We keep selling analysers and small electron microscopes without a pump, and the customer then buys one elsewhere. I want our own small oil-sealed rotary vane vacuum pump, driven directly by its own electric motor. It has to sweep at least 4.5 L/min on 50 Hz and get below 5 Pa with clean oil. It handles clean air only, in labs between 10 and 35 °C. I expect to sell about 4,000 a year.

It stands beside the instrument and gets carried about, so keep it within 225 mm long, 150 wide and 180 high without its cord, and under 5.5 kg. Whatever people lift it by must take four times its weight, as IEC 61010-1 asks. It runs on 100 V single phase, 50 or 60 Hz, with an earthed flat-blade plug, and a jammed pump must not burn out its motor. Customers have vacuum hose of 9 to 10 mm bore. The inlet must also take our KF25 adapters, which have an M20 x 1 thread and a face seal. The exhaust must take the usual outside mist filters: G3/4, with a stud 16 mm long. People should be able to judge the oil without opening anything, and drain it on the bench. A technician should reach the wearing parts of the pump without taking off the motor, and a leaking shaft must not send oil into the motor.

Build cost should stay around $140, and go easy on tooling. We have our own mills, lathes, grinders, sheet-metal corner, coil winding and assembly benches. Outside we can call on foundries of every kind, moulders, extruders, forgers, stampers, spring and rubber makers, sintering, heat treatment, plating and painting.

## Design

**From air to 5 Pa**

The pressure target decides the layout first. From 100,000 Pa to 5 Pa is a ratio of 20,000. In a single stage all of that stands across one sealing line, and the oil that seals it comes straight from the bath, full of dissolved air that boils out into the vacuum. Two stages in series need only about 140 each, and the first can live on oil that the second has already degassed. So I take two stages on one shaft. The second lies next to the frame, where the oil enters. The first lies at the far end behind a blind end plate, which shuts it off from the bath.

Both stages share a 34 mm bore with the rotor 2 mm off centre, so one set of boring and honing tools serves both. The first is 14 mm wide. When a vane closes its intake, about 137 mm² is trapped, so a turn sweeps 137 x 14 x 2 = 3.8 cm³. At 1,400 rpm that is 5.4 L/min, and 4.5 L/min needs only about 1,180 rpm. The second stage is 9 mm wide, since it receives gas that is already compressed. Near atmospheric pressure it cannot swallow everything, so the first stage has a reed valve of its own for the surplus.

Two opposite vanes with one spring through the shaft suit this geometry. Measured across both tips, the pair changes by only 0.3 mm in a turn, so the spring hardly works. It gives 4.3 N. One bar on half the wider vane's tip is 0.1 x 13.95 x 2.5 = 3.5 N, so the vane stays on the bore. The vanes are phenolic laminate, which runs on iron in oil and is light.

**A gap of 0.04 mm that nobody has to set**

The rotor must almost touch the bore between inlet and outlet. I could put the rotors straight on the motor shaft and save a coupling. Then the gap would depend on ball bearings in two castings and a long shell, and the motor would sit right behind the oil. Instead the pump shaft has its own plain bearings, bored directly in the iron plates. One bar across the first rotor is 0.1 x 30 x 14 = 42 N, shared by two bearings, the shorter one carrying 5.4 mm of the 10 mm shaft: about 0.4 MPa. Separate bushes or rolling bearings would add cost for nothing.

Setting each cylinder by feeler gauge would cost bench time on every pump. Two 4 mm dowels pressed into the frame line up all five pieces of the stack instead. Their holes in the stack are reamed to 4.02 in the same set-up as each bore. Plates and cylinders are grey iron cut from continuous-cast bar, so they need no pattern; they are ground flat and the bores honed. Rotors and pump shaft are 42CrMo4, ground. The rotors are keyed but float, with 0.05 mm of end play between the plates.

**Oil in the pump and nowhere else**

The stack hangs in the bath, in front of a die-cast frame, under a die-cast oil case. Four screws free the case and four tie bolts the stack, so vanes and reeds come out forwards with the motor in place. Oil to the middle of the window stands 32 mm above the shaft line and the reed seats are at 24, so 8 mm of oil seals them. A sheet baffle leads the gas back toward the frame before it can rise to the exhaust. Its roof stays low under the port, leaving 17.9 mm below the seat for the 16 mm stud. The cap carries a knitted mesh filter that drains back.

A lip seal, 10 x 22 x 7, closes the frame behind the pump. Behind it is an open coupling room with side windows and a 4.2 mm weep hole at the bottom, so leaked oil runs out onto the base before it can rise to the motor. In that room runs a bought jaw coupling of size 7. Its spider is rated at 2 N m against a shaft load of 0.45, and it takes up misalignment between motor and pump.

The inlet is drilled through the frame: M20 x 1 with a face O-ring, then ducts of 7 and 6 mm. Die-cast walls can be porous and this one sees vacuum, so the machined frame goes out for resin sealing and a leak test. The hose barb is plated brass, 12 mm over its crests.

**A motor that fits under a hand**

I estimate the warm pump's torque at 0.125 N m at most; at 147 rad/s that is 18 W. Cold oil asks more, so I size the motor for 35 W and leave the coldest oil, once the pump turns, to its pull-out torque. A shaded-pole motor at perhaps 25% efficiency would turn some 100 W into heat at that output. A four-pole capacitor motor draws about 60 W.

Its shell could be a third large die casting, but over 92.5 mm of length 1° of draft alone is 1.6 mm a side to bore away, and the tool is dear. An extrusion has an even wall, ribs and a flat pad for the electrics, from a cheap die. The stator is shrunk in with 0.1 mm of interference. At 80 °C the aluminium outgrows the steel by 11.5e-6 x 80 x 60 = 0.055 mm, so it still grips. Flange and rear shield are small A380 castings, each with spigot and bearing seat machined together.

The switch, fuse and capacitor sit in a moulded PC-ABS box. On top of the motor it would raise the grip by 31 mm, to 188, over the 180 limit. On the side it fits within the width. A protector on the coil head opens at 130 °C if the pump jams. The earth core has a screw of its own on bare metal.

The handle is glass-filled nylon, screwed to the frame's back and reaching over the motor. Two frame legs stand on a bent steel base with four rubber feet.

**Putting it together**

Seal and dowels go into the frame, then the shaft with its clip and inner plate. Second stage, centre plate, first stage and end plate follow, then reeds, baffle and tie bolts. The case follows with its seal in the groove. The motor is built separately and bolted on with its half of the coupling. Handle, box, wiring, base, inlet fitting and cap finish it. Then it is filled, tested for earthing and insulation, and run in.

**Check**

- Swept flow: met, 5.4 L/min against 4.5, at 1,400 rpm with warm oil. The delivered flow is to be tested.
- Below 5 Pa: to be tested. I aim at 1.3 Pa.
- Size: met, about 200 x 134 x 157 mm over drain plug, lid screws, base lips and barb, within 225 x 150 x 180.
- Mass: met by my sum, 4.6 kg of the 5.5 allowed; weigh the first ones.
- Lifting: to be tested. With a leg 8.3 mm deep at its foot, 185 N at 47 mm behind the frame would give about 60 MPa there, and a hand at the far end about 100 MPa, which is near what the nylon holds. So the leg is a fifth deeper, 10 mm, toward the rear: 60 / 1.2² = 42 MPa and 100 / 1.2² = 69 MPa.
- 100 V, 50 and 60 Hz, 10 to 35 °C: missed for cold oil at 60 Hz, the rest to be tested. Cold oil may ask 0.3 N m at speed, against an estimated pull-out of 0.40 at 50 Hz and 0.36 at 60 Hz. On a cold morning a supply that sags to 90 V leaves almost nothing at 50 Hz, and too little at 60 Hz. At 60 Hz the pump also turns a fifth faster, so the oil may ask up to 0.3 x 1.2 = 0.36 N m, and pull-out there must rise well above 0.36 / 0.9² = 0.44 N m; that takes a winding of fewer turns, still to be worked out, which draws more current and runs warmer. Its torque at standstill has to be worked out too, since a run capacitor leaves that far below pull-out and a cold pump must first break loose.
- Earthed plug: met, moulded on the bought cord.
- Jam: protector fitted, to be tested. One that resets itself could restart the pump under someone's hands, so this is a self-holding one, which stays open until the power is off. A jammed pump must still be unplugged before anyone frees it.
- KF25 adapters: thread and face seal fit, but the handle's leg stands about 24 mm from the inlet's axis, so room for the clamp is to be tested. A KF25 flange alone takes 20 of them, and 4 are too few for the usual clamp, so the leg must move back unless the adapter holds its flange above the handle.
- Hose and G3/4: met, with 12 mm crests for a bore of 9 to 10, and 17.9 mm of depth for the 16 mm stud. The exhaust has only about three turns of thread, so an outside filter goes on hand tight.
- Oil seen and drained from the front: met, by the window and a plug 31 mm above the bench.
- Wearing parts with the motor in place: met. The set screw in the pump's half of the coupling lies 17 mm behind the joint between case and frame. Side windows from 18.5 mm on would hide it, and the shaft seal would need the motor off. They run from 15.5 to 25.5 mm, so a long 1.5 mm hex key reaches the screw, and shaft and seal come out forwards like vanes and reeds. The key also holds that half up while the shaft goes back in.
- Leak kept from the motor: to be tested. Lip seal, open room and weep hole serve it, but the coupling can throw oil at the front motor bearing, and a mere shield could let it in. That bearing is a 6200-2RS, with rubbing seals, at the price of a little drag.
- $140 and light tooling: not costed. Every piece still needs a price, with five die-casting dies, the moulds and the lamination tools spread over 4,000 a year. Shared bores, bar iron, plain bearings, dowels and the extruded shell serve it.

Two things stay open. There is no check valve, so the user must vent the inlet after stopping or oil is sucked back, and in a power cut nobody may be there to do it. Either a valve goes into the inlet port or the buyer accepts venting by hand, which I have yet to ask. And if the plays of shaft, rotor and dowel holes all add up the wrong way, they use the whole 0.04 mm, before any error in rotor or bore. Those limits must be added up and the dowel holes reamed closer or the gap widened; then running in must show that every pump turns freely.

The model that follows doesn't have this yet:

- Holding up its release: the winding with pull-out and standstill torque enough for cold oil at 60 Hz, room for the KF25 clamp, closer dowel holes or a wider rotor gap, and a check valve unless the buyer does without.

design.py (build123d, millimetres) builds the pieces and their assembly, and ends with product, the parts list, where each made piece names the folder of its shop programs. Its other words: bodies: what moves as one, the first standing still; joins: how the copies of a body hold; joints: a tree, each at 0 in the pose drawn; after: joints that move first; holds_by: the pair that keeps a setting, or hand, or load; stops: copies that meet at the end of a range; followers: pushed along until they touch; springs: their two ends; cables: drawn only; order: each copy with the way it comes from, and how far; show: about six seconds of the product at work; in_place: wound, tied or threaded where it sits; limbs: a latch, tab or flap that bends as part of its piece; yearly: how many are made in a year; spec: the ratings, loads, sizes and flows of such a product; harnesses: wires and cables with their ends, holds and runs, cut to length; fills: oil, gas, sand, potting or vacuum in a vessel, not drawn; tolerances: datums, sizes and fits that matter, by piece. Part 1 of 3:

FILE: design.py
"""Two-stage, direct-drive, oil-sealed rotary vane vacuum pump: 5 L/min at 1,400 rpm, 100 V, 50 Hz.

Pieces on the shaft line are built with Z along the shaft (toward the motor), Y up and X away from the viewer.
Stations along the shaft count from the joint between oil case and frame.
"""
from math import cos, radians, sin, sqrt, tan

from build123d import *


UP = (Align.CENTER, Align.CENTER, Align.MIN)
DOWN = (Align.CENTER, Align.CENTER, Align.MAX)
CUT = Mode.SUBTRACT
PITCH = {3: 0.5, 4: 0.7, 5: 0.8, 6: 1}
DRAFT, CORE_DRAFT = 1, 2
STOCK = 0.4  # on the machined faces of die castings


def polar(r, angle):
    return r * cos(radians(angle)), r * sin(radians(angle))


def pair(x, y):
    return [(-x, y), (x, y)]


def square(circle):
    return [polar(circle / 2, angle) for angle in (45, 135, 225, 315)]


LOCK_WASHERS = {3: (5.6, 1), 4: (7, 1.2), 5: (9.2, 1.2), 6: (9.9, 1.6)}  # outside and thickness
WASHER_T = 0.8

# Base
BASE_L, BASE_FLAT, BASE_T, BASE_X = 146, 103, 2.28, 30.5
LIP, LIP_ANGLE, LIP_BEND, LIP_CORNER = 6.5, 55, 1.5, 3
FOOT_H, FOOT_SEAT = 10, 2.8
FEET = pair(59.5, -36) + pair(59.5, 36)
DECK = FOOT_H + BASE_T

# Frame
OUTLINE_R, BLOCK_W, BLOCK_TOP = 47, 63, 60
LEG_DROP, LEG_INNER, LEG_FRONT = 50, 23, 2
AXIS = DECK + LEG_DROP
PARTING, FRAME_L, SEAT = 25, 30, 32.5
FLANGE_W, FLANGE_R, BOSS_D, BOSS_FRONT = 87, 7, 12, 14
MOTOR_BOLTS, MOTOR_HOLE = square(104), 6.6
VENT_H, VENT_FROM, VENT_TO = 18, 15.5, 25.5  # a hex key reaches the set screw in the pump's half of the coupling
DIMPLES = pair(32, -44)
WEB, ROOM_D, REGISTER_D, REGISTER_H = 5, 82, 83, 2
SEAL_D, SEAL_LEAD, SEAL_FLOOR, SHAFT_HOLE = 22, 0.6, 10, 14  # lip seal 10 x 22 x 7
LEG_BOLTS, LEG_BOLT_AT, LEG_HOLE = (-33, 33), 15, 5.5
HANDLE_BOLTS = pair(25, 52.5)
ROOM_LOBES = [(-28, 28, 15, 40.5), (-28.5, -20, 20, 48.6), (0, 28.5, 20, 48.6), (3, 20.5, 40, 57),
              (-40.5, 40.5, -30.5, -8), (-30.5, 30.5, -37, -20)]  # from and to in x and in y
SOLE_POCKETS = [(7.7, 5.6, 12.5), (23.2, 7.6, 8.5)]  # station, length and depth
JOINT_CORES = pair(10, 55.5)  # either side of the inlet
FACE_TAP, MOTOR_TAP, HANDLE_TAP, LEG_TAP = 10.5, 14, 10.5, 9
WEEP_D, WEEP_AT = 4.2, 26  # drains the coupling room if the seal leaks
INLET_X, INLET_AT = -10, 15.5
INLET_THREAD, INLET_TAP, INLET_LEDGE, INLET_FLOOR = 20, 10.5, 12, 14  # M20 x 1
INLET_WELL, INLET_SPOT, INLET_RECESS, PORT_RECESS, RING_SEAT = 16, 27, 24, 10, 1.15  # seats of 1.5 O-rings
DUCT_D, DUCT_AT, PORT_D, PORT = 7, 11, 6, (INLET_X, 21)

# Oil case
CASE_L, CASE_FLANGE, NOTCH_FLOOR = 60, 7.5, 4
CASE_R, CASE_W, CASE_TOP, CASE_WALL = 38.7, 49.5, 50.7, 3.4
CASE_BOLTS = [polar(43, 225), polar(43, 315)] + pair(27.5, 55.5)
GROOVE, GROOVE_W, GROOVE_H, CORD = (37.9, 48.2, 49.9, 5), 2.4, 1.35, 1.78
GLASS_Y, GLASS_HOLE, GLASS_RIM, GLASS_D, GLASS_PLUG = 32, 19, 24, 17, 15
DRAIN_Y, DRAIN_BOSS = -31.5, 8
DRAIN_SPOT, DRAIN_SINK = 10.5, 0.3  # seat of the sealing ring
FILLER_AT, FILLER_SEAT, FILLER_SPOT, FILLER_PAD = -39.5, 49.4, 30, 43.5
FILLER_THREAD, FILLER_PITCH = 26.44, 1.814  # G3/4, hand tight, with room for a stud 16 long; the window below limits the thread's length

# Exhaust cap and inlet barb
STEM_D, STEM_FOOT, STEM_H, STEM_BORE, STEM_SCREW, CAP_GAP = 27.5, 29, 19, 22.5, 8, 1.2
HOOD_D, HOOD_H, HOOD_WALL, HOOD_LIFT, HOOD_RIBS = 41, 13, 2, 2.5, 12
STEM_LEDGE, LEDGE_T, FILTER_D, FILTER_H = 17, 1.5, 21.4, 25  # mist filter in the stem
BARB_D, BARB_TIP, BARB_SHANK, BARB_BORE = 12, 10.5, 9.5, 6.5  # for vacuum hose of 9 to 10 bore
BARB_H, BARB_STEP, BARB_ROOT, BARB_SCREW = 35, 5, 1.3, 9
BARB_NECK, BARB_RELIEF = 1, (INLET_THREAD - 1.4, 2)  # the neck backs the O-ring against the atmosphere
HEX_AF, HEX_TOP, COLLAR_D, COLLAR_H = 26, 9.5, 25.5, 2.5

# Pump stack. The second stage lies next to the frame, where the oil enters; a blind end plate shuts the first off from the bath.
STACK_D, PLATE_T, CENTRE_T, END_T, END_BORE, STAGES = 60, 7, 6, 9, 6.5, (14, 9)
CENTRE_AT = -PLATE_T - STAGES[1] - CENTRE_T
STAGE_AT = (CENTRE_AT - STAGES[0] / 2, -PLATE_T - STAGES[1] / 2)
STACK_L = PLATE_T + CENTRE_T + END_T + sum(STAGES)
TIE_BOLTS, TIE_HOLE = square(52), 4.5
DOWELS, DOWEL_D, DOWEL_L, DOWEL_SINK, DOWEL_TIGHT = pair(25, -6), 4, 50, 8, 0.02  # place every bore and the seal's seat on one line
DOWEL_HOLE = DOWEL_D + 0.02  # the stack slides onto its m6 dowels by hand
BORE_D, OFFSET, ROTOR_GAP, END_PLAY = 34, 2, 0.04, 0.05  # 3.8 cm3 a turn
ROTOR_D = BORE_D - 2 * OFFSET - 2 * ROTOR_GAP
JOURNAL, SHAFT_PLAY, CLIP_GROOVE, CLIP_T, CLIP_W = 10, 0.03, 8, 1, 1.05
ROTOR_BORE = JOURNAL - SHAFT_PLAY + 0.01  # a push fit, so that the rotor finds its place between the plates
SLOT_W, SLOT_ROOT, CROSS_HOLE = 5, 6.2, 2.8
KEY_W, KEY_L, KEY_SINK, KEY_TOP = 3, 8, 1.8, 6.4  # DIN 6885
VANE_L, VANE_T, VANE_TIP, VANE_POCKET = 8.4, 4.95, 4, 5
VANE_BAND = 0.02  # plus or minus, on a vane's width and thickness
VANE_OUT = sqrt((BORE_D / 2 - VANE_TIP) ** 2 - OFFSET**2) + VANE_TIP  # tip from the axis, vanes level
SPRING_D, SPRING_WIRE, SPRING_COILS, SPRING_FREE = 2.5, 0.35, 32, 36
SPRING_L, PIN_D, PIN_L = 2 * (VANE_OUT - VANE_L + VANE_POCKET), 1.5, 26
VALVE_FLAT, OUTLET_D, OUTLET, REED_BOLT_X, REED_TAP = 24, 4, (9.5, 19), -1, 4.5
TRANSFER, TRANSFER_H = [OUTLET, (-1, OUTLET[1]), (-6.5, 14.5)], 4  # from the first stage's outlet to the second's intake
INTAKE_SLOTS, INTAKE_LAND = [(PORT, (-7, 12), PORT_D), (TRANSFER[-1], (-6.5, 11.5), OUTLET_D)], 3  # ends and width
OIL_HOLE, OIL_HOLE_X, OIL_GROOVE_W, OIL_GROOVE_H, OIL_GROOVE_END = 1, 11, 4, 1.5, 9
REED_L, REED_W, REED_T, REED_HOLE, REED_ROOT, REED_LIFT = OUTLET[0] - REED_BOLT_X, 7, 0.127, 3.2, 4, 6  # valve steel of 0.005 in
REED_CORNER, VALVE_WALL = 0.6, REED_BOLT_X - REED_W / 2 - 0.1  # the square tails of reed and stop lie at this wall and can't turn
SHEET_T, SHEET_BEND = 1.21, 1.2
BAFFLE_W, BAFFLE_EARS, BAFFLE_FOOT, BAFFLE_L = 38, 48, 13, 41
BAFFLE_LOW, BAFFLE_ROOF, BAFFLE_STEP, BAFFLE_RISE = 30.3, 38, 19.5, 45  # low under the exhaust port, then well above the oil

# Drive: jaw coupling of size 7
COUPLING_AT, COUPLING_D, COUPLING_L, COUPLING_HUB, COUPLING_BORE = 13.5, 14, 22, 7, 6
JAWS, JAW_GAP, JAW_ROOT = 2, 1, 7  # on each hub; from their ends to the other hub; diameter inside them
STUB_D, STUB_FLAT = COUPLING_BORE - 0.02, 2.5

# Motor
FLANGE_T, SHELL_L, SHELL_D, SHIELD_T = 6, 92.5, 87, 3
SHELL_AT = SEAT + FLANGE_T
SHIELD_AT = SHELL_AT + SHELL_L
RIB_H, RIB_W = 1.2, 1.8
RIBS = [22.5 + 45 * group + 6 * (rib - 1.5) for group in range(8) for rib in range(4)]
STATOR_D, STATOR_BORE, CORE_AT, CORE_L, AIR_GAP = 80, 44, 60, 50, 0.2
SHELL_BORE, SHELL_LEAD = 79.4, 0.5  # in front of the stator's stop; lead-in behind it
STATOR_TIGHT, ROTOR_TIGHT = 0.1, 0.025  # the shell outgrows the stator by 0.055 at 80 C
SLOTS, SLOT_RADII, TOOTH, COIL_END = 24, (23, 31), 2.6, 11
COIL_D, COLLAR_T, COLLAR_L = 62.4, 0.5, 12.5  # coil heads and the insulation round them
BARS, BAR_ENDS, CAGE_RING, CAGE_BORE = 18, ((13.4, 1.7), (19.6, 3.7)), 7, 24  # radius and width; sized for A380's resistance, under a thin bridge
PROTECTOR, PROTECTOR_R, PROTECTOR_ANGLE = (7, 16, 4), 26.5, 110  # on the end of the front coil head, at its top
BEARING_D, BEARING_W, HUB_D, WAVE_H, SPINDLE_D = 30, 9, 37, 1.5, 14.5  # bearing 6200
SEAT_D = JOURNAL + 0.01  # m5 under the bearings
BEARINGS_AT = (SEAT + 3.5, SHIELD_AT - WAVE_H - BEARING_W)
THROUGH_BOLTS, THROUGH_SINK, THROUGH_SEAT = square(69), 7.6, -3
FLANGE_HUB, SHIELD_HUB, SPIGOT_H = 13, 11, 3.5
PAD, PAD_W, EARTH_SPOT, EARTH_SINK, STAR_T = 47, 18, 10, 0.2, 0.5  # flat for the switch box, and the bare seat of the earth washer

# Handle: side view from the top front edge of its saddle, as (x, z, corner radius)
GRIP_W, SADDLE_L, SADDLE_H, SADDLE_FLOOR = 16, 12.5, 15, 4
GRIP = [(2.6, -5, 0), (12.7, 35, 4), (105.6, 24, 5), (104.3, -7.5, 3.6), (96.3, -7.5, 3.6), (96.8, 16.5, 1.5), (86, 18.7, 8), (76, 15.3, 3.5),
        (67, 21.8, 7), (56.3, 17, 3.5), (46.5, 24, 7), (36.5, 18.8, 3.5), (30, 24.6, 5), (19.5, 24.5, 9), (12.2, -7, 0)]
GRIP_SLOPE, GRIP_POCKETS, GRIP_PITCH, GRIP_FIRST = -6.5, 8, 9.9, (25, 29)
LEG_POCKETS = [((11.3, 10), 77), ((14.4, 23), 75)]  # on the neutral axis of the leg that carries the pump
GRIP_CORES = [(9.4, 3, 3.4), (18.1, 30, 4.2), (101.3, 17.3, 4.2)]  # pockets in the far side of the corners

# Switch box, about its middle on the shaft line
BOX_AT, BOX_L, BOX_H, BOX_NEAR, BOX_FAR, BOX_WALL = 81, 62, 80, 31, 73, 2
SWITCH_Y, SWITCH_HOLE, SWITCH_TRAVEL = 61.5, 15, 1
BOX_BOLTS, EARTH_X = (-14.5, 15.5), -4
LEAD_X, LEAD_HOLE, LEAD_SPAN = -25.5, 8, 7  # slot for the motor leads: place, width, and from centre to centre
LINER_D, LINER_BORE, LINER_END, LINER_ROUND = 7.7, 5.7, 38.8, 0.5  # the box lines that slot to beyond the shell's bore
LID_BOSSES, LID_PLAY = [(-23.5, -9.8), (24, 0)], 0.15  # the motor leads are tied to the first
CAPACITOR, CAPACITOR_EAR, EAR_LIFT = (38, 31, 21), (-21, -21), 7
CAPACITOR_TABS = [(14, 10), (34, 3.5), (34, 10)]  # along and above its ear; the last two are one pole
CORD_Y, CORD_Z, CORD_HOLE, CORD_FLATS = 60, 16, 11.1, 10
FUSE_BOSS, FUSE_LIFT, FUSE_D, FUSE_L = (-20, 21), 2, 5.2, 20
HOLDER, HOLDER_AXIS, HOLDER_TABS = (9, 30, 3), 8.6, (13.5, -13.5)  # the fuse holder's base, the height of the fuse, and its tabs
HOLDER_RIB, HOLDER_PEGS = 1.2, pair(5.7, 11)  # the rib bears the push on its tabs, the pegs keep it from turning
SWITCH_DEPTH, SWITCH_TABS = 12, (-3.5, 3.5)

# Wiring
TAB_W, TAB_T, TAB_L = 4.8, 0.8, 6.5  # quick-connect tab, IEC 61210
LINE_AMPS, MAIN_AMPS, AUX_AMPS = 0.8, 0.6, 0.7
MAINS_D, MAINS_L, PLUG_L = 6, 1800, 46
BUSH_OUT, BUSH_GRIP, BUSH_IN, JACKET_END = 6, 6, 9, 15  # from the box's outside: the bush's head; inward its ridge, its nose and the end of the cord's jacket
BUSH_BITE = 0.6  # of that ridge into the jacket
HANK_AT, HANK_R, HANK_PITCH, HANK_ANGLE = (115, 180), 106, 8, 900  # the cord lies coiled round its plug, behind the pump
LACING, COIL_JOINTS = (25, 58), {"main": (24, 88), "aux": (29.5, 88), "common": (27.5, 165)}  # radius and angle on the front coil head
LUG_T, LUG_NECK, LUG_L, LUG_D, LUG_BEND = 0.8, 6, 6.5, 3.4, 45  # the earth lug's barrel rises past the box screw


# Shared features
def keyhole(radius, width, top, corner, waist=2):
    """The section of frame and case: a round belly under a square block."""
    with BuildSketch() as section:
        Circle(radius)
        Rectangle(width, top, align=(Align.CENTER, Align.MIN))
        fillet(section.vertices().group_by(Axis.Y)[-1], corner)
        fillet([v for v in section.vertices() if abs(abs(v.X) - width / 2) < 0.01 and v.Y < radius - 5], waist)
    return section.sketch


def rounded(corners):
    """An outline through (x, y, radius) corners."""
    with BuildSketch() as outline:
        Polygon(*[corner[:2] for corner in corners], align=None)
        for x, y, radius in corners:
            if radius:
                fillet(outline.vertices().sort_by_distance((x, y, 0))[0], radius)
    return outline.sketch


def turned(profile):
    """A solid of revolution about Z through (r, z) points."""
    with BuildPart() as body:
        with BuildSketch(Plane.XZ):
            Polygon(*profile, align=None)
        revolve(axis=Axis.Z)
    return body.part


def drilled(d, depth):
    """A blind hole down from z = 0, with the drill's point."""
    return turned([(0, 0), (d / 2, 0), (d / 2, -depth), (0, -depth - 0.3 * d)])


def tapped(d, depth):
    """A blind thread down from z = 0, drilled two pitches deeper."""
    core, deep = d - PITCH[d], depth + 2 * PITCH[d]
    return turned([(0, 0), (d / 2, 0), (d / 2, -depth), (core / 2, -depth), (core / 2, -deep), (0, -deep - 0.3 * core)])


def peg(d, height, taper=DRAFT):
    """A drafted post or core pin, standing on z = 0; it hangs if the height is negative."""
    return turned([(0, 0), (d / 2, 0), (d / 2 - abs(height) * tan(radians(taper)), height), (0, height)])


def ring(outer, inner, height):
    return turned([(inner / 2, 0), (outer / 2, 0), (outer / 2, height), (inner / 2, height)])


def level(part, z):
    """The edges that lie at one height."""
    return part.edges().filter_by(Plane.XY).filter_by_position(Axis.Z, z - 0.01, z + 0.01)


def top_of(x, y, z):
    """A place on an upward face of a shaft-line piece."""
    return Location((x, y, z), (-90, 0, 0))


def under(x, y, z):
    return Location((x, y, z), (90, 0, 0))


def front(x, y, z):
    return Location((x, y, z), (0, 180, 0))


# Base and castings
def make_base():
    with BuildPart() as base:
        with BuildSketch(Plane.XY.offset(-BASE_T)):
            Rectangle(BASE_L, BASE_FLAT)
            with Locations(*FEET):
                Circle(4 / 2, mode=CUT)
            with Locations(*[(LEG_BOLT_AT - BASE_X, y) for y in LEG_BOLTS]):
                Circle(LEG_HOLE / 2, mode=CUT)
        extrude(amount=BASE_T)
        hinge = Axis((0, BASE_FLAT / 2, -BASE_T - LIP_BEND), (-1, 0, 0))
        revolve(base.faces().sort_by(Axis.Y)[-1], hinge, LIP_ANGLE)
        with BuildSketch(Plane.XY.offset(-BASE_T), mode=Mode.PRIVATE) as lip:
            with Locations((0, BASE_FLAT / 2)):
                Rectangle(BASE_L, LIP, align=(Align.CENTER, Align.MIN))
            fillet(lip.vertices().group_by(Axis.Y)[-1], LIP_CORNER)
        extrude(lip.sketch.rotate(hinge, LIP_ANGLE), BASE_T)
        mirror(about=Plane.XZ)
    return base.part


def frame_vent():
    """What the side core forms: a window into the coupling room."""
    with BuildPart() as vent:
        with BuildSketch(Plane.YZ.offset(-OUTLINE_R - 1)):
            with Locations((0, (VENT_FROM + VENT_TO) / 2)):
                RectangleRounded(VENT_H + 0.4, VENT_TO - VENT_FROM + 0.4, 1.2)
        extrude(amount=10, taper=CORE_DRAFT)
    return vent.part


def frame_body():
    """The outside of the frame; it is drafted both ways from the parting."""
    grow = PARTING * tan(radians(DRAFT))
    outline = keyhole(OUTLINE_R + grow, BLOCK_W + 2 * grow, BLOCK_TOP + grow, 2.5 + grow)
    with BuildSketch() as legs:
        with Locations(*pair((FLANGE_W / 2 + LEG_INNER) / 2, -LEG_DROP - STOCK - grow)):
            Rectangle(FLANGE_W / 2 - LEG_INNER, 36, align=(Align.CENTER, Align.MIN))
    with BuildSketch() as back:
        add([outline, legs.sketch])
        Rectangle(FLANGE_W, 200, mode=Mode.INTERSECT)
    with BuildPart() as boss:
        with BuildSketch(front(*MOTOR_BOLTS[0], PARTING)):
            SlotCenterPoint((2.5, 0), (0, 0), BOSS_D)
        extrude(amount=PARTING - BOSS_FRONT, taper=DRAFT)
        fillet(boss.edges().group_by(Axis.Z)[0], 2)
    with BuildPart() as body:
        extrude(front(0, 0, PARTING) * outline, PARTING + STOCK, taper=DRAFT)
        extrude(front(0, 0, PARTING) * legs.sketch, PARTING - LEG_FRONT, taper=DRAFT)
        extrude(Pos(Z=PARTING) * back.sketch, FRAME_L - PARTING, taper=DRAFT)
        with BuildSketch(Plane.XY.offset(PARTING)):
            RectangleRounded(FLANGE_W, FLANGE_W, FLANGE_R)
        extrude(amount=SEAT + STOCK - PARTING, taper=DRAFT)
        add([boss.part, boss.part.mirror(Plane.YZ)])
    return body.part


def frame_room():
    """What the rear die half forms: the coupling room round its bosses, with lobes that thin the corners."""
    back = SEAT + STOCK
    with BuildPart() as room:
        with Locations((0, 0, back)):
            add(peg(ROOM_D, WEB - back, CORE_DRAFT))
        for x0, x1, y0, y1 in ROOM_LOBES:
            with BuildSketch(Plane.XY.offset(back)):
                with Locations((x0, y0)):
                    RectangleRounded(x1 - x0, y1 - y0, 2.5, align=Align.MIN)
            extrude(amount=WEB - back, taper=CORE_DRAFT)
        with Locations((0, 0, WEB)):
            add(peg(SEAL_D + 8, SEAL_FLOOR + 2.5 - WEB, 3), mode=CUT)
            with Locations(*TIE_BOLTS, *DOWELS, *CASE_BOLTS[:2]):
                add(peg(9.5, 11, 3), mode=CUT)
        with BuildSketch(Plane.XY.offset(WEB)):
            with Locations((INLET_X, 28.5)):
                RectangleRounded(14.5, 33, 5)  # rib round the inlet duct
        extrude(amount=DUCT_AT + 6.5 - WEB, taper=3, mode=CUT)
    return room.part


def frame_casting():
    with BuildPart() as casting:
        add(frame_body())
        add(frame_room(), mode=CUT)
        add([frame_vent(), frame_vent().mirror(Plane.YZ)], mode=CUT)
        with Locations(*[front(x, y, LEG_FRONT) for x, y in DIMPLES]):
            add(peg(4, -1.5, 20), mode=CUT)
        with Locations(front(0, 0, -STOCK)):
            add(peg(SEAL_D - 2 * STOCK, -SEAL_FLOOR, 2), mode=CUT)
            add(peg(SHAFT_HOLE + 1, -SEAL_FLOOR - 4, 2), mode=CUT)
        with Locations(*[front(INLET_X + x, y, -STOCK) for x, y in JOINT_CORES]):
            add(peg(5.4, -6.4, 4), mode=CUT)
        with Locations(front(*PORT, -STOCK)):
            add(peg(PORT_D - 0.6, -7, 3), mode=CUT)
        with Locations(*[front(x, y, -STOCK) for x, y in CASE_BOLTS], *[(x, y, FRAME_L) for x, y in HANDLE_BOLTS]):
            add(peg(3, -FACE_TAP - 1, 1.5), mode=CUT)
        with Locations(*[(x, y, SEAT + STOCK) for x, y in MOTOR_BOLTS]):
            add(peg(4.6, -MOTOR_TAP - 2.5, 2), mode=CUT)
        with Locations(top_of(INLET_X, BLOCK_TOP + 1, INLET_AT)):
            add(peg(INLET_WELL + 1, -INLET_FLOOR - 1, CORE_DRAFT), mode=CUT)
        with Locations(top_of(INLET_X, BLOCK_TOP - INLET_FLOOR, DUCT_AT)):
            add(peg(DUCT_D - 0.6, PORT[1] + INLET_FLOOR - BLOCK_TOP, CORE_DRAFT), mode=CUT)
        with Locations(*[under(x, -LEG_DROP - 1, LEG_BOLT_AT) for x in LEG_BOLTS]):
            add(peg(3.8, -LEG_TAP - 2.5, 2.5), mode=CUT)
        for z, length, depth in SOLE_POCKETS:
            with BuildSketch(Plane.XZ.offset(LEG_DROP + 1)):
                with Locations(*[(x, z) for x in LEG_BOLTS]):
                    RectangleRounded(14, length, 1.5)
            extrude(amount=-depth, taper=2.5, mode=CUT)
    return casting.part


def make_frame():
    with BuildPart() as frame:
        add(frame_casting())
        split(bisect_by=Plane.XY)
        split(bisect_by=Plane.XY.offset(SEAT), keep=Keep.BOTTOM)
        split(bisect_by=Plane.XZ.offset(LEG_DROP), keep=Keep.BOTTOM)
        Cylinder(SEAL_D / 2, SEAL_FLOOR, align=UP, mode=CUT)
        add(peg(SEAL_D + 2 * SEAL_LEAD, 2, 30), mode=CUT)  # lead-in for the seal
        with Locations(*[front(x, y, 0) for x, y in CASE_BOLTS + TIE_BOLTS]):
            add(tapped(4, FACE_TAP), mode=CUT)
        with Locations(*[front(x, y, 0) for x, y in DOWELS]):
            Cylinder((DOWEL_D - DOWEL_TIGHT) / 2, DOWEL_SINK + 0.5, align=DOWN, mode=CUT)
            add(drilled(DOWEL_D - 0.2, DOWEL_SINK + 1.5), mode=CUT)
        with Locations(under(0, -LEG_DROP, WEEP_AT)):
            Cylinder(WEEP_D / 2, LEG_DROP - ROOM_D / 2 + 1, align=DOWN, mode=CUT)
        with Locations(front(*PORT, 0)):
            Cylinder(PORT_RECESS / 2, RING_SEAT, align=DOWN, mode=CUT)
            add(drilled(PORT_D, DUCT_AT), mode=CUT)
        with Locations((0, 0, SEAT)):
            Cylinder(REGISTER_D / 2, REGISTER_H + 0.5, align=DOWN, mode=CUT)
            with Locations(*MOTOR_BOLTS):
                add(tapped(6, MOTOR_TAP), mode=CUT)
        with Locations(*[(x, y, FRAME_L) for x, y in HANDLE_BOLTS]):
            add(tapped(4, HANDLE_TAP), mode=CUT)
        with Locations(*[under(x, -LEG_DROP, LEG_BOLT_AT) for x in LEG_BOLTS]):
            add(tapped(5, LEG_TAP), mode=CUT)
        with Locations(top_of(INLET_X, BLOCK_TOP, INLET_AT)):
            Cylinder(INLET_SPOT / 2, 1, align=UP, mode=CUT)
            for d, depth in ((INLET_RECESS, RING_SEAT), (INLET_THREAD, INLET_TAP), (INLET_THREAD - 1, INLET_LEDGE)):
                Cylinder(d / 2, depth, align=DOWN, mode=CUT)
        with Locations(top_of(INLET_X, BLOCK_TOP, DUCT_AT)):
            add(drilled(DUCT_D, BLOCK_TOP - PORT[1] + 2), mode=CUT)
    return frame.part


def case_room():
    """What the core forms: the oil room, with a pad for the filler thread and a boss for the drain."""
    floor = CASE_WALL - CASE_L
    with BuildPart() as room:
        section = keyhole(CASE_R - CASE_WALL, CASE_W - 2 * CASE_WALL, CASE_TOP - CASE_WALL, 3, 4)
        extrude(front(0, 0, STOCK) * section, STOCK - floor, taper=1.3)
        fillet(room.edges().group_by(Axis.Z)[0], 1.2)
        with BuildSketch(Plane.XY.offset(floor)):
            with Locations((0, FILLER_PAD + 5)):
                RectangleRounded(35, 11.5, 2)
        extrude(amount=FILLER_AT + 16.5 - floor, taper=1.5, mode=CUT)
        with Locations((0, DRAIN_Y, floor)):
            add(peg(12.5, DRAIN_BOSS - CASE_WALL, 4), mode=CUT)
    return room.part


def filler_pin():
    return peg(FILLER_THREAD - 3, FILLER_PAD - 2 - CASE_TOP, 3)


def case_casting():
    with BuildPart() as body:
        extrude(front(0, 0, -CASE_FLANGE) * keyhole(CASE_R, CASE_W, CASE_TOP, 3, 3), CASE_L - CASE_FLANGE, taper=0.7)
        fillet(body.edges().group_by(Axis.Z)[0], 1.3)
    with BuildPart() as casting:
        extrude(front(0, 0, STOCK) * keyhole(OUTLINE_R, BLOCK_W, BLOCK_TOP, 2.5), CASE_FLANGE + STOCK, taper=1.6)
        fillet(casting.edges().group_by(Axis.Z)[0], 0.8)
        with BuildSketch(Plane.XY.offset(-NOTCH_FLOOR)):  # notches for the screw heads
            for (x, y), way in zip(CASE_BOLTS[:2], (225, 315)):
                with Locations(Location((x, y), way)):
                    SlotCenterPoint((3, 0), (0, 0), 7.6)
            with Locations(*pair(BLOCK_W / 2, BLOCK_TOP)):
                RectangleRounded(18, 17.5, 1.5)
        extrude(amount=-CASE_FLANGE, taper=-3, mode=CUT)
        add(body.part)
        fillet([edge for edge in level(casting, -CASE_FLANGE) if body.part.distance_to(edge @ 0.5) < 0.01], 0.6)
        add(case_room(), mode=CUT)
        with Locations(front(0, GLASS_Y, -CASE_L)):
            add(peg(GLASS_HOLE - 2 * STOCK, -CASE_WALL, 4), mode=CUT)
        with Locations(top_of(0, CASE_TOP, FILLER_AT)):
            add(filler_pin(), mode=CUT)
    return casting.part


def case_groove():
    with BuildSketch() as groove:
        offset(keyhole(*GROOVE, 5), GROOVE_W / 2)
        offset(keyhole(*GROOVE, 5), -GROOVE_W / 2, mode=CUT)
    return groove.sketch


def make_oil_case():
    with BuildPart() as case:
        add(case_casting())
        split(bisect_by=Plane.XY, keep=Keep.BOTTOM)
        extrude(case_groove(), GROOVE_H, (0, 0, -1), mode=CUT)
        with Locations(*CASE_BOLTS):
            Cylinder(TIE_HOLE / 2, NOTCH_FLOOR, align=DOWN, mode=CUT)
        with Locations((0, GLASS_Y, -CASE_L)):
            Cylinder(GLASS_HOLE / 2, CASE_WALL + 0.5, align=UP, mode=CUT)
        with Locations((0, DRAIN_Y, -CASE_L)):
            Cylinder(6 / 2, DRAIN_BOSS, align=UP, mode=CUT)
            Cylinder(DRAIN_SPOT / 2, DRAIN_SINK, align=UP, mode=CUT)
        with Locations(top_of(0, FILLER_SEAT, FILLER_AT)):
            Cylinder(FILLER_SPOT / 2, 2, align=UP, mode=CUT)
            Cylinder(FILLER_THREAD / 2, FILLER_SEAT - FILLER_PAD + 2, align=DOWN, mode=CUT)
    return case.part


def make_case_seal():
    path = keyhole(*GROOVE, 5).wire()
    with BuildPart() as seal:
        with BuildSketch(Plane(path @ 0, z_dir=path % 0)):
            Circle(CORD / 2)
        sweep(path=path)
    return seal.part


# Fittings
def make_glass_ring():
    """Lip outside, sleeve in the case wall, bead behind it; the window presses the sleeve against the wall."""
    seat, inner = GLASS_HOLE / 2 + 0.4, GLASS_PLUG / 2 - 0.04
    with BuildPart() as glass_ring:
        with BuildSketch(Plane.XZ):
            add(rounded([(GLASS_D / 2 + 0.1, 2.2, 0.5), (GLASS_RIM / 2, 2.2, 1.3), (GLASS_RIM / 2, 0, 0), (seat, 0, 0), (seat, -CASE_WALL, 0),
                         (seat + 0.4, -CASE_WALL - 0.2, 0), (seat - 0.5, -CASE_WALL - 2, 0), (inner, -CASE_WALL - 2, 0), (inner, 0.8, 0), (GLASS_D / 2 + 0.1, 0.8, 0)]))
        revolve(axis=Axis.Z)
    return glass_ring.part


def make_sight_glass():
    plug = GLASS_PLUG / 2
    with BuildPart() as glass:
        add(turned([(0, 2.6), (GLASS_D / 2, 2.6), (GLASS_D / 2, 0), (plug, 0), (plug, -3), (plug - 0.5, -5.5), (plug - 2, -5.5), (plug - 2.2, 0.4), (0, 0.4)]))
        fillet(glass.edges().sort_by(Axis.Z)[-1], 1.6)
    return glass.part


def make_cap_stem():
    """G3/4 below its shoulder; the mist filter stands on the ledge in its mouth and drains back through it."""
    ledge = LEDGE_T - STEM_SCREW
    return turned([(STEM_LEDGE / 2, -STEM_SCREW), (FILLER_THREAD / 2, -STEM_SCREW), (FILLER_THREAD / 2, 0), (STEM_FOOT / 2, 0),
                   (STEM_D / 2 - 0.1, STEM_H), (STEM_BORE / 2, STEM_H), (STEM_BORE / 2 - 0.5, ledge), (STEM_LEDGE / 2 + 0.1, ledge)])


def make_cap_hood():
    """Its ribs stand on the stem's rim at z = 0; gas leaves between them and down inside the skirt."""
    rim = HOOD_LIFT + HOOD_WALL - HOOD_H
    with BuildPart() as room:
        with Locations((0, 0, rim)):
            add(peg(HOOD_D - 2 * HOOD_WALL, HOOD_LIFT - rim))
        fillet(room.edges().sort_by(Axis.Z)[-1], 4)
        for reach, drop in ((STEM_BORE / 2 - 1, 0), (STEM_D / 2 + 0.15, 3)):
            with BuildSketch(Plane.XY.offset(HOOD_LIFT)):
                with PolarLocations(reach, HOOD_RIBS):
                    Rectangle(HOOD_D / 2 - reach, 1.4, align=(Align.MIN, Align.CENTER))
            extrude(amount=-HOOD_LIFT - drop, taper=0.7, mode=CUT)
    with BuildPart() as hood:
        with Locations((0, 0, rim)):
            add(peg(HOOD_D, HOOD_H))
        fillet(hood.edges().sort_by(Axis.Z)[-1], 4 + HOOD_WALL)
        add(room.part, mode=CUT)
    return hood.part


BARB_CRESTS = [(BARB_H - k * BARB_STEP, root) for k, root in enumerate((BARB_TIP, BARB_TIP, BARB_SHANK), 1)]
BARB_UPPER = [(BARB_TIP / 2, BARB_H)] + [point for z, root in BARB_CRESTS for point in ((BARB_D / 2, z + 0.4), (BARB_D / 2, z), (root / 2, z), (root / 2, z - BARB_ROOT))]
BARB_UPPER += [(BARB_SHANK / 2, HEX_TOP), (HEX_AF / 2, HEX_TOP), (HEX_AF / 2 + 2.6, HEX_TOP - 1.5)]
BARB_LOWER = [(INLET_THREAD / 2 - 0.8, -BARB_SCREW), (INLET_THREAD / 2, 0.8 - BARB_SCREW), (INLET_THREAD / 2, 0), (COLLAR_D / 2, 0),
              (COLLAR_D / 2, COLLAR_H), (HEX_AF / 2 + 2.6, COLLAR_H + 1.6)]


def make_inlet_barb():
    with BuildPart() as barb:
        add(turned([(BARB_BORE / 2, BARB_H), *BARB_UPPER, *BARB_LOWER[::-1], (BARB_BORE / 2, -BARB_SCREW)]))
        with BuildSketch():
            RegularPolygon(HEX_AF / 2, 6, major_radius=False)
        extrude(amount=BARB_H, both=True, mode=Mode.INTERSECT)
        with Locations((0, 0, -BARB_NECK - BARB_RELIEF[1])):
            add(ring(INLET_THREAD, *BARB_RELIEF), mode=CUT)
    return barb.part


# Pump stack
def plate_sketch():
    with BuildSketch() as plate:
        Circle(STACK_D / 2)
        with Locations(*TIE_BOLTS):
            Circle(TIE_HOLE / 2, mode=CUT)
        with Locations(*DOWELS):
            Circle(DOWEL_HOLE / 2, mode=CUT)
    return plate.sketch


def channel(places, width):
    """A round-ended track through the places."""
    with BuildSketch() as track:
        for a, b in zip(places, places[1:]):
            SlotArc(Edge.make_line(a, b), width)
    return track.sketch


def make_inner_plate():
    with BuildPart() as plate:
        extrude(plate_sketch(), PLATE_T)
        with Locations((0, 0, PLATE_T)):
            Hole(JOURNAL / 2)
            with Locations(PORT):
                Hole(PORT_D / 2)
            with Locations((OIL_HOLE_X, 0)):
                Hole(OIL_HOLE / 2)  # the gap at the second rotor's face meters its oil
        with BuildSketch(Plane.XY.offset(PLATE_T)):
            add(channel([(OIL_GROOVE_END, 0), (STACK_D / 2, 0)], OIL_GROOVE_W))  # leads oil to that hole, the bearing and the lip seal
        extrude(amount=-OIL_GROOVE_H, mode=CUT)
    return plate.part


def make_centre_plate():
    """Its bearing passes oil that the second stage has degassed on to the first."""
    with BuildPart() as plate:
        extrude(plate_sketch(), CENTRE_T)
        for place, d in (((0, 0), JOURNAL), (PORT, PORT_D), (OUTLET, OUTLET_D)):
            with Locations((*place, CENTRE_T)):
                Hole(d / 2)
        with BuildSketch(Plane.XY.offset(CENTRE_T)):
            add(channel(TRANSFER, OUTLET_D))
        extrude(amount=-TRANSFER_H, mode=CUT)
    return plate.part


def make_end_plate():
    with BuildPart() as plate:
        extrude(plate_sketch(), END_T)
        with Locations((0, 0, END_T)):
            Hole(JOURNAL / 2, END_BORE)
    return plate.part


def cylinder(k, side):
    """The ring of one stage; its intake opens on the side that faces the centre plate."""
    width, (*ends, intake) = STAGES[k], INTAKE_SLOTS[k]
    with BuildPart() as body:
        with BuildSketch():
            add(plate_sketch())
            with Locations((0, -OFFSET)):
                Circle(BORE_D / 2, mode=CUT)
            with Locations((VALVE_WALL, VALVE_FLAT)):
                Rectangle(STACK_D, STACK_D, align=Align.MIN, mode=CUT)
        extrude(amount=width / 2, both=True)
        with BuildSketch(Plane.XY.offset(side * width / 2)):
            add(channel(ends, intake))
        extrude(amount=side * (INTAKE_LAND - width), mode=CUT)
        with Locations(top_of(OUTLET[0], VALVE_FLAT, 0)):
            Cylinder(OUTLET_D / 2, BORE_D / 2, align=DOWN, mode=CUT)
        with Locations(top_of(REED_BOLT_X, VALVE_FLAT, 0)):
            add(tapped(3, REED_TAP), mode=CUT)
    return body.part


def make_first_cylinder():
    with BuildPart() as body:
        add(cylinder(0, 1))
        with Locations(OUTLET):
            Cylinder(OUTLET_D / 2, STAGES[0], align=UP, mode=CUT)  # to the second stage
    return body.part


def make_second_cylinder():
    with BuildPart() as body:
        add(cylinder(1, -1))
        with Locations(PORT):
            Cylinder(PORT_D / 2, STAGES[1], mode=CUT)  # the inlet duct passes through to the first stage
    return body.part


def rotor(width):
    with BuildPart() as body:
        with BuildSketch():
            Circle(ROTOR_D / 2)
            Circle(ROTOR_BORE / 2, mode=CUT)
            Rectangle(KEY_W, KEY_TOP, align=(Align.CENTER, Align.MIN), mode=CUT)
            with PolarLocations(SLOT_ROOT, 2):
                Rectangle(ROTOR_D, SLOT_W, align=(Align.MIN, Align.CENTER), mode=CUT)
        extrude(amount=(width - END_PLAY) / 2, both=True)
        Cylinder(CROSS_HOLE / 2, ROTOR_D, rotation=(0, 90, 0), mode=CUT)
    return body.part


def make_first_rotor():
    return rotor(STAGES[0])


def make_second_rotor():
    return rotor(STAGES[1])


def vane(width):
    """Its tip lies at the origin and points to +X."""
    with BuildPart() as body:
        with BuildSketch():
            with Locations((-VANE_TIP, 0)):
                Circle(VANE_TIP)
                Rectangle(VANE_L, VANE_T, align=(Align.MAX, Align.CENTER))
            Rectangle(VANE_L, VANE_T, align=(Align.MAX, Align.CENTER), mode=Mode.INTERSECT)
        extrude(amount=(width - END_PLAY) / 2, both=True)
        with Locations(Location((-VANE_L, 0, 0), (0, -90, 0))):
            Cylinder(CROSS_HOLE / 2, VANE_POCKET, align=DOWN, mode=CUT)
    return body.part


def make_first_vane():
    return vane(STAGES[0])


def make_second_vane():
    return vane(STAGES[1])


def make_vane_spring():
    return ring(SPRING_D, SPRING_D - 2 * SPRING_WIRE, SPRING_L)


CLIP_AT = 0.1  # the atmosphere presses the clip on the inner plate; the coupling stops the shaft the other way
SHAFT_ENDS = (END_T - END_BORE - STACK_L + 0.6, COUPLING_AT + COUPLING_HUB)
PUMP_SHAFT = [((JOURNAL - SHAFT_PLAY) / 2 - 0.5, SHAFT_ENDS[0]), ((JOURNAL - SHAFT_PLAY) / 2, SHAFT_ENDS[0] + 0.5),
              ((JOURNAL - SHAFT_PLAY) / 2, COUPLING_AT - 2.5), (JOURNAL / 2 - 1, COUPLING_AT),  # lead-in for the seal's lip
              (STUB_D / 2, COUPLING_AT), (STUB_D / 2, SHAFT_ENDS[1] - 0.4), (STUB_D / 2 - 0.4, SHAFT_ENDS[1])]


def make_pump_shaft():
    with BuildPart() as shaft:
        add(turned([(0, SHAFT_ENDS[0]), *PUMP_SHAFT, (0, SHAFT_ENDS[1])]))
        with Locations((0, 0, CLIP_AT + (CLIP_T - CLIP_W) / 2)):
            add(ring(JOURNAL, CLIP_GROOVE, CLIP_W), mode=CUT)
        with Locations((0, STUB_FLAT + 2, COUPLING_AT + 1)):
            Box(STUB_D, 4, COUPLING_HUB, align=UP, mode=CUT)
        for z in STAGE_AT:
            with BuildSketch(top_of(0, JOURNAL / 2 - KEY_SINK, z)):
                SlotOverall(KEY_L, KEY_W, rotation=90)
            extrude(amount=KEY_W, mode=CUT)
            with Locations((0, 0, z)):
                Cylinder(CROSS_HOLE / 2, 2 * JOURNAL, rotation=(0, 90, 0), mode=CUT)
    return shaft.part


def reed_root():
    """The clamped end of a reed and of its stop."""
    with BuildSketch() as root:
        with Locations((REED_ROOT, 0)):
            Rectangle(REED_ROOT + REED_W / 2, REED_W, align=(Align.MAX, Align.CENTER))
        fillet(root.vertices().group_by(Axis.X)[0], REED_CORNER)
        Circle(REED_HOLE / 2, mode=CUT)
    return root.sketch


def make_reed():
    with BuildPart() as reed:
        with BuildSketch():
            add(reed_root())
            with Locations((REED_L, 0)):
                Rectangle(REED_L - REED_ROOT, REED_W, align=(Align.MAX, Align.CENTER))
                Circle(REED_W / 2)
        extrude(amount=REED_T)
    return reed.part


STOP_TONGUE = REED_L - REED_ROOT


def make_reed_stop():
    with BuildPart() as stop:
        extrude(reed_root(), SHEET_T)
        hinge = Axis((REED_ROOT, 0, SHEET_T + SHEET_BEND), (0, -1, 0))
        revolve(stop.faces().sort_by(Axis.X)[-1], hinge, REED_LIFT)
        with BuildSketch(Pos(REED_ROOT, 0), mode=Mode.PRIVATE) as tongue:
            Rectangle(STOP_TONGUE, REED_W, align=(Align.MIN, Align.CENTER))
            with Locations((STOP_TONGUE, 0)):
                Circle(REED_W / 2)
        extrude(tongue.sketch.rotate(hinge, REED_LIFT), SHEET_T)
    return stop.part


BAFFLE_HALF = [(BAFFLE_EARS / 2, BAFFLE_FOOT, 2), (BAFFLE_EARS / 2, 23, 2), (BAFFLE_W / 2, 26, 2)]


BAFFLE_RUN = (BAFFLE_ROOF - BAFFLE_LOW) / tan(radians(BAFFLE_RISE))


def make_baffle():
    """Its upright lies under the upper tie bolts. Its roof leads the gas of both reeds up and back to the frame, away from the exhaust port."""
    knee, inner, outer = BAFFLE_LOW - SHEET_BEND - 1, SHEET_BEND, SHEET_BEND + SHEET_T
    half, shift = BAFFLE_HALF + [(BAFFLE_W / 2, knee, 0)], SHEET_T * tan(radians(BAFFLE_RISE / 2))
    below = [(knee, 0, 0), (BAFFLE_LOW, 0, inner), (BAFFLE_LOW, BAFFLE_STEP + shift, outer), (BAFFLE_ROOF, BAFFLE_STEP + BAFFLE_RUN + shift, inner), (BAFFLE_ROOF, BAFFLE_L, 0)]
    above = [(knee, -SHEET_T, 0), (BAFFLE_LOW + SHEET_T, -SHEET_T, outer), (BAFFLE_LOW + SHEET_T, BAFFLE_STEP, inner),
             (BAFFLE_ROOF + SHEET_T, BAFFLE_STEP + BAFFLE_RUN, outer), (BAFFLE_ROOF + SHEET_T, BAFFLE_L, 0)]
    with BuildPart() as baffle:
        with BuildSketch():
            add(rounded(half + [(-x, y, r) for x, y, r in half[::-1]]))
            with Locations(*TIE_BOLTS[:2]):
                Circle(TIE_HOLE / 2, mode=CUT)
        extrude(amount=-SHEET_T)
        extrude(Plane.YZ * rounded(below + above[::-1]), BAFFLE_W / 2, both=True)
        fillet(baffle.edges().filter_by(Axis.Y).group_by(Axis.Z)[-1], 2)
    return baffle.part


# Motor
def flange_casting():
    with BuildPart() as casting:
        with BuildSketch(Plane.XY.offset(-STOCK)):
            RectangleRounded(FLANGE_W, FLANGE_W, FLANGE_R)
        extrude(amount=FLANGE_T + 2 * STOCK, taper=CORE_DRAFT)
        with Locations((0, 0, -STOCK)):
            add(peg(REGISTER_D + 2 * STOCK, STOCK - REGISTER_H, 3))
            with Locations((0, 0, STOCK - REGISTER_H)):
                add(peg(REGISTER_D - 6, REGISTER_H - STOCK, 10), mode=CUT)
        with Locations((0, 0, FLANGE_T + STOCK)):
            add(peg(SHELL_BORE + 3 * STOCK, SPIGOT_H - STOCK, 3))
        with Locations((0, 0, FLANGE_T + SPIGOT_H)):
            add(peg(STATOR_D - 6, -FLANGE_T, 5), mode=CUT)
        with Locations((0, 0, SPIGOT_H)):
            add(peg(HUB_D + 1, FLANGE_HUB - SPIGOT_H, 3))
            with Locations(*THROUGH_BOLTS):
                add(peg(9.5, FLANGE_HUB - SPIGOT_H, 3))
        fillet(level(casting, SPIGOT_H), 1)
        with Locations((0, 0, FLANGE_HUB)):
            add(peg(BEARING_D - 2 * STOCK, BEARINGS_AT[0] - SEAT + STOCK - FLANGE_HUB, 2), mode=CUT)
            add(peg(BEARING_D - 7, -FLANGE_HUB - STOCK, 3), mode=CUT)
    return casting.part


def make_motor_flange():
    with BuildPart() as flange:
        add(flange_casting())
        with Locations((0, 0, -REGISTER_H)):
            add(ring(130, REGISTER_D - 0.04, REGISTER_H), mode=CUT)
        with Locations((0, 0, FLANGE_T)):
            add(ring(130, SHELL_BORE - 0.04, FLANGE_HUB), mode=CUT)
            with Locations(*MOTOR_BOLTS):
                Hole(MOTOR_HOLE / 2)
        with Locations((0, 0, BEARINGS_AT[0] - SEAT)):
            Cylinder(BEARING_D / 2, FLANGE_HUB, align=UP, mode=CUT)
            with Locations(*THROUGH_BOLTS):
                Hole(4 / 2)
    return flange.part


def shell_section(bore):
    with BuildSketch() as section:
        Circle(SHELL_D / 2)
        with Locations(*[Location(polar(SHELL_D / 2, angle), angle) for angle in RIBS]):
            RectangleRounded(2 * RIB_H, RIB_W, 0.5)
        Rectangle(PAD, PAD_W, align=(Align.MIN, Align.CENTER))
        Circle(bore / 2, mode=CUT)
    return section.sketch


*PAD_HOLES, PAD_SLOT = [BOX_AT + x - SHELL_AT for x in (*BOX_BOLTS, EARTH_X, LEAD_X)]

STATOR_STOP = CORE_AT - SHELL_AT
STATOR_SEAT = [(STATOR_D / 2 + SHELL_LEAD, SHELL_L), (STATOR_D / 2, SHELL_L - 2 * SHELL_LEAD), (STATOR_D / 2, STATOR_STOP), (SHELL_BORE / 2, STATOR_STOP - 0.3)]


def make_motor_shell():
    with BuildPart() as shell:
        extrude(shell_section(SHELL_BORE), SHELL_L)
        add(turned([(0, SHELL_L), *STATOR_SEAT, (0, STATOR_SEAT[-1][1])]), mode=CUT)
        with Locations(Location((PAD, 0, BOX_AT + EARTH_X - SHELL_AT), (0, 90, 0))):
            Cylinder(EARTH_SPOT / 2, EARTH_SINK, align=DOWN, mode=CUT)
        with Locations(*[Location((PAD, 0, z), (0, 90, 0)) for z in PAD_HOLES]):
            Cylinder(4 / 2, 10, align=DOWN, mode=CUT)
        with BuildSketch(Plane.YZ.offset(PAD)):  # for the motor leads
            with Locations((0, PAD_SLOT)):
                SlotCenterToCenter(LEAD_SPAN, LEAD_HOLE)
        extrude(amount=-10, mode=CUT)
    return shell.part


def shield_casting():
    with BuildPart() as casting:
        with Locations((0, 0, -STOCK)):
            add(peg(SHELL_D, SHIELD_T + STOCK, 3))
            fillet(casting.edges().sort_by(Axis.Z)[-1], 1.5)
            add(peg(STATOR_D + 3 * STOCK, -2 * SPIGOT_H, 2))
            with Locations((0, 0, -2 * SPIGOT_H)):
                add(peg(STATOR_D - 6, 2 * SPIGOT_H, 4), mode=CUT)
            add(peg(HUB_D + 1, STOCK - SHIELD_HUB, 3))
            with Locations(*THROUGH_BOLTS):
                add(peg(11, -2 * SPIGOT_H, 3))
        fillet([edge for edge in level(casting, -STOCK) if (edge @ 0.5).length < STATOR_D / 2], 1)
        with Locations((0, 0, -SHIELD_HUB)):
            add(peg(BEARING_D - 2 * STOCK, SHIELD_HUB - STOCK, 2), mode=CUT)
        with Locations(*[(x, y, SHIELD_T) for x, y in THROUGH_BOLTS]):
            add(peg(THROUGH_SINK + 0.6, THROUGH_SEAT - SHIELD_T, 4), mode=CUT)
    return casting.part


def make_rear_shield():
    with BuildPart() as shield:
        add(shield_casting())
        with Locations((0, 0, -SHIELD_HUB)):
            add(ring(SHELL_D + 2, STATOR_D - 0.04, SHIELD_HUB), mode=CUT)
            Cylinder(BEARING_D / 2, SHIELD_HUB, align=UP, mode=CUT)
        with Locations(*THROUGH_BOLTS):
            Hole(TIE_HOLE / 2)
    return shield.part

def stator_slots():
    """The room for wire between the parallel-sided teeth."""
    half = [(r, r * tan(radians(180 / SLOTS)) - TOOTH / 2, 0.6) for r in SLOT_RADII]
    with BuildSketch() as slots:
        with PolarLocations(0, SLOTS, 180 / SLOTS):
            add(rounded([(x, -y, r) for x, y, r in half] + half[::-1]))
    return slots.sketch


def make_stator_core():
    with BuildPart() as core:
        with BuildSketch():
            Circle((STATOR_D + STATOR_TIGHT) / 2)
            Circle(STATOR_BORE / 2, mode=CUT)
            add(stator_slots(), mode=CUT)
            with PolarLocations(SLOT_RADII[0] - 0.5, SLOTS, 180 / SLOTS):
                Rectangle(3, 1.8, mode=CUT)
            with Locations(*THROUGH_BOLTS):
                Circle(TIE_HOLE / 2, mode=CUT)
        extrude(amount=CORE_L)
    return core.part


def make_winding():  # main and auxiliary winding are drawn as one
    with BuildPart() as ends:
        with Locations((0, 0, -COIL_END), (0, 0, CORE_L + 0.5)):
            add(ring(COIL_D, 2 * SLOT_RADII[0] - 0.4, COIL_END - 0.5))
    with BuildPart() as winding:
        add(ends.part)
        extrude(stator_slots().moved(Pos(Z=-0.5)), CORE_L + 1, (0, 0, 1))
    return winding.part


def make_coil_collar():  # polyester film between a coil head and the through bolts
    return ring(COIL_D + 2 * COLLAR_T, COIL_D, COLLAR_L)


def rotor_slots():
    """Pear-shaped, between parallel-sided teeth."""
    (a, narrow), (b, wide) = BAR_ENDS
    lean = (wide - narrow) / 2 / (b - a)
    flank = [(r - lean * d / 2, sqrt(1 - lean**2) * d / 2) for r, d in BAR_ENDS]
    with BuildSketch() as slot:
        with BuildLine():
            sides = [Line(*[(x, way * y) for x, y in flank]) for way in (-1, 1)]
            ThreePointArc(sides[0] @ 1, (b + wide / 2, 0), sides[1] @ 1)
            ThreePointArc(sides[1] @ 0, (a - narrow / 2, 0), sides[0] @ 0)
        make_face()
    with BuildSketch() as slots:
        with PolarLocations(0, BARS):
            add(slot.sketch)
    return slots.sketch


def make_rotor_core():
    with BuildPart() as core:
        with BuildSketch():
            Circle(STATOR_BORE / 2 - AIR_GAP)
            Circle(SPINDLE_D / 2, mode=CUT)
            add(rotor_slots(), mode=CUT)
        extrude(amount=CORE_L)
    return core.part


def make_cage():
    outer, inner = STATOR_BORE / 2 - 0.5, CAGE_BORE / 2
    with BuildPart() as cage:
        add(turned([(inner, 0), (outer, 0), (outer - 0.3, -CAGE_RING), (inner + 0.5, -CAGE_RING)]))
        mirror(about=Plane.XY.offset(CORE_L / 2))
        extrude(rotor_slots(), CORE_L, (0, 0, 1))
    return cage.part


SPINDLE_STEP = COUPLING_AT + COUPLING_L
SPINDLE_ENDS = (SPINDLE_STEP - COUPLING_HUB, BEARINGS_AT[1] + BEARING_W)
SHOULDERS = (BEARINGS_AT[0] + BEARING_W, BEARINGS_AT[1])
SPINDLE_LEAD, CORE_SEAT, CORE_STOP = SPINDLE_D - 0.2, SPINDLE_D + ROTOR_TIGHT, 15  # diameters in front of the core, under it and behind it
MOTOR_SHAFT = [(STUB_D / 2 - 0.4, SPINDLE_ENDS[0]), (STUB_D / 2, SPINDLE_ENDS[0] + 0.4), (STUB_D / 2, SPINDLE_STEP), (SEAT_D / 2 - 0.3, SPINDLE_STEP),
               (SEAT_D / 2, SPINDLE_STEP + 0.5), (SEAT_D / 2, SHOULDERS[0]), (SPINDLE_LEAD / 2, SHOULDERS[0]), (SPINDLE_LEAD / 2, CORE_AT - 1), (CORE_SEAT / 2, CORE_AT),
               (CORE_SEAT / 2, CORE_AT + CORE_L), (CORE_STOP / 2, CORE_AT + CORE_L), (CORE_STOP / 2, SHOULDERS[1]),
               (SEAT_D / 2, SHOULDERS[1]), (SEAT_D / 2, SPINDLE_ENDS[1] - 0.5), (SEAT_D / 2 - 0.5, SPINDLE_ENDS[1])]


def make_motor_shaft():
    with BuildPart() as shaft:
        add(turned([(0, SPINDLE_ENDS[0]), *MOTOR_SHAFT, (0, SPINDLE_ENDS[1])]))
        with Locations((STUB_FLAT + 2, 0, SPINDLE_STEP - 1)):
            Box(4, STUB_D, COUPLING_HUB, align=DOWN, mode=CUT)
    return shaft.part


# Handle and switch box, built as they stand
HANDLE_HOLES = [Location((SADDLE_L, x, y - BLOCK_TOP), (0, 90, 0)) for x, y in HANDLE_BOLTS]


def make_handle():
    with BuildPart() as saddle:
        with BuildSketch(Plane.XZ):
            with Locations((-1, 0.3)):
                Rectangle(SADDLE_L + 1, SADDLE_H + 0.6, align=(Align.MIN, Align.MAX))
        extrude(amount=BLOCK_W / 2, taper=0.6)
        fillet(saddle.faces().sort_by(Axis.Z)[-1].edges().sort_by(Axis.Y)[0], 2.5)
        split(bisect_by=Plane.YZ)
    with BuildPart() as handle:
        extrude(Plane.XZ * rounded(GRIP), GRIP_W / 2, (0, -1, 0), taper=DRAFT)
        fillet(handle.edges().group_by(Axis.Y)[0], 2.2)
        with BuildSketch(Plane.XZ.offset(GRIP_W / 2)):
            with Locations(Location(GRIP_FIRST, GRIP_SLOPE)):
                with Locations(*[(k * GRIP_PITCH, 0) for k in range(GRIP_POCKETS)]):
                    SlotOverall(7.8, 4.5)
            with Locations(Location((100.4, 4.5), 88)):
                SlotOverall(16, 3.6)
            with Locations(*[Location(*place) for place in LEG_POCKETS]):
                SlotOverall(10.5, 3.4)
        extrude(amount=1.5 - GRIP_W / 2, taper=1.5, mode=CUT)
        add(saddle.part)
        mirror(about=Plane.XZ)
        for x, z, d in GRIP_CORES:
            add(top_of(x, GRIP_W / 2, z) * peg(d, 3 - GRIP_W), mode=CUT)
        with BuildSketch(Plane.YZ):
            with Locations(*[(y, -SADDLE_H / 2) for y in (-12.5, 0, 12.5)]):
                RectangleRounded(10, 10, 1)
        extrude(amount=SADDLE_L - 3, taper=DRAFT, mode=CUT)
        with Locations(*HANDLE_HOLES):
            add([peg(10, SADDLE_FLOOR - SADDLE_L), peg(4.8, -SADDLE_L, 0.7)], mode=CUT)
    return handle.part
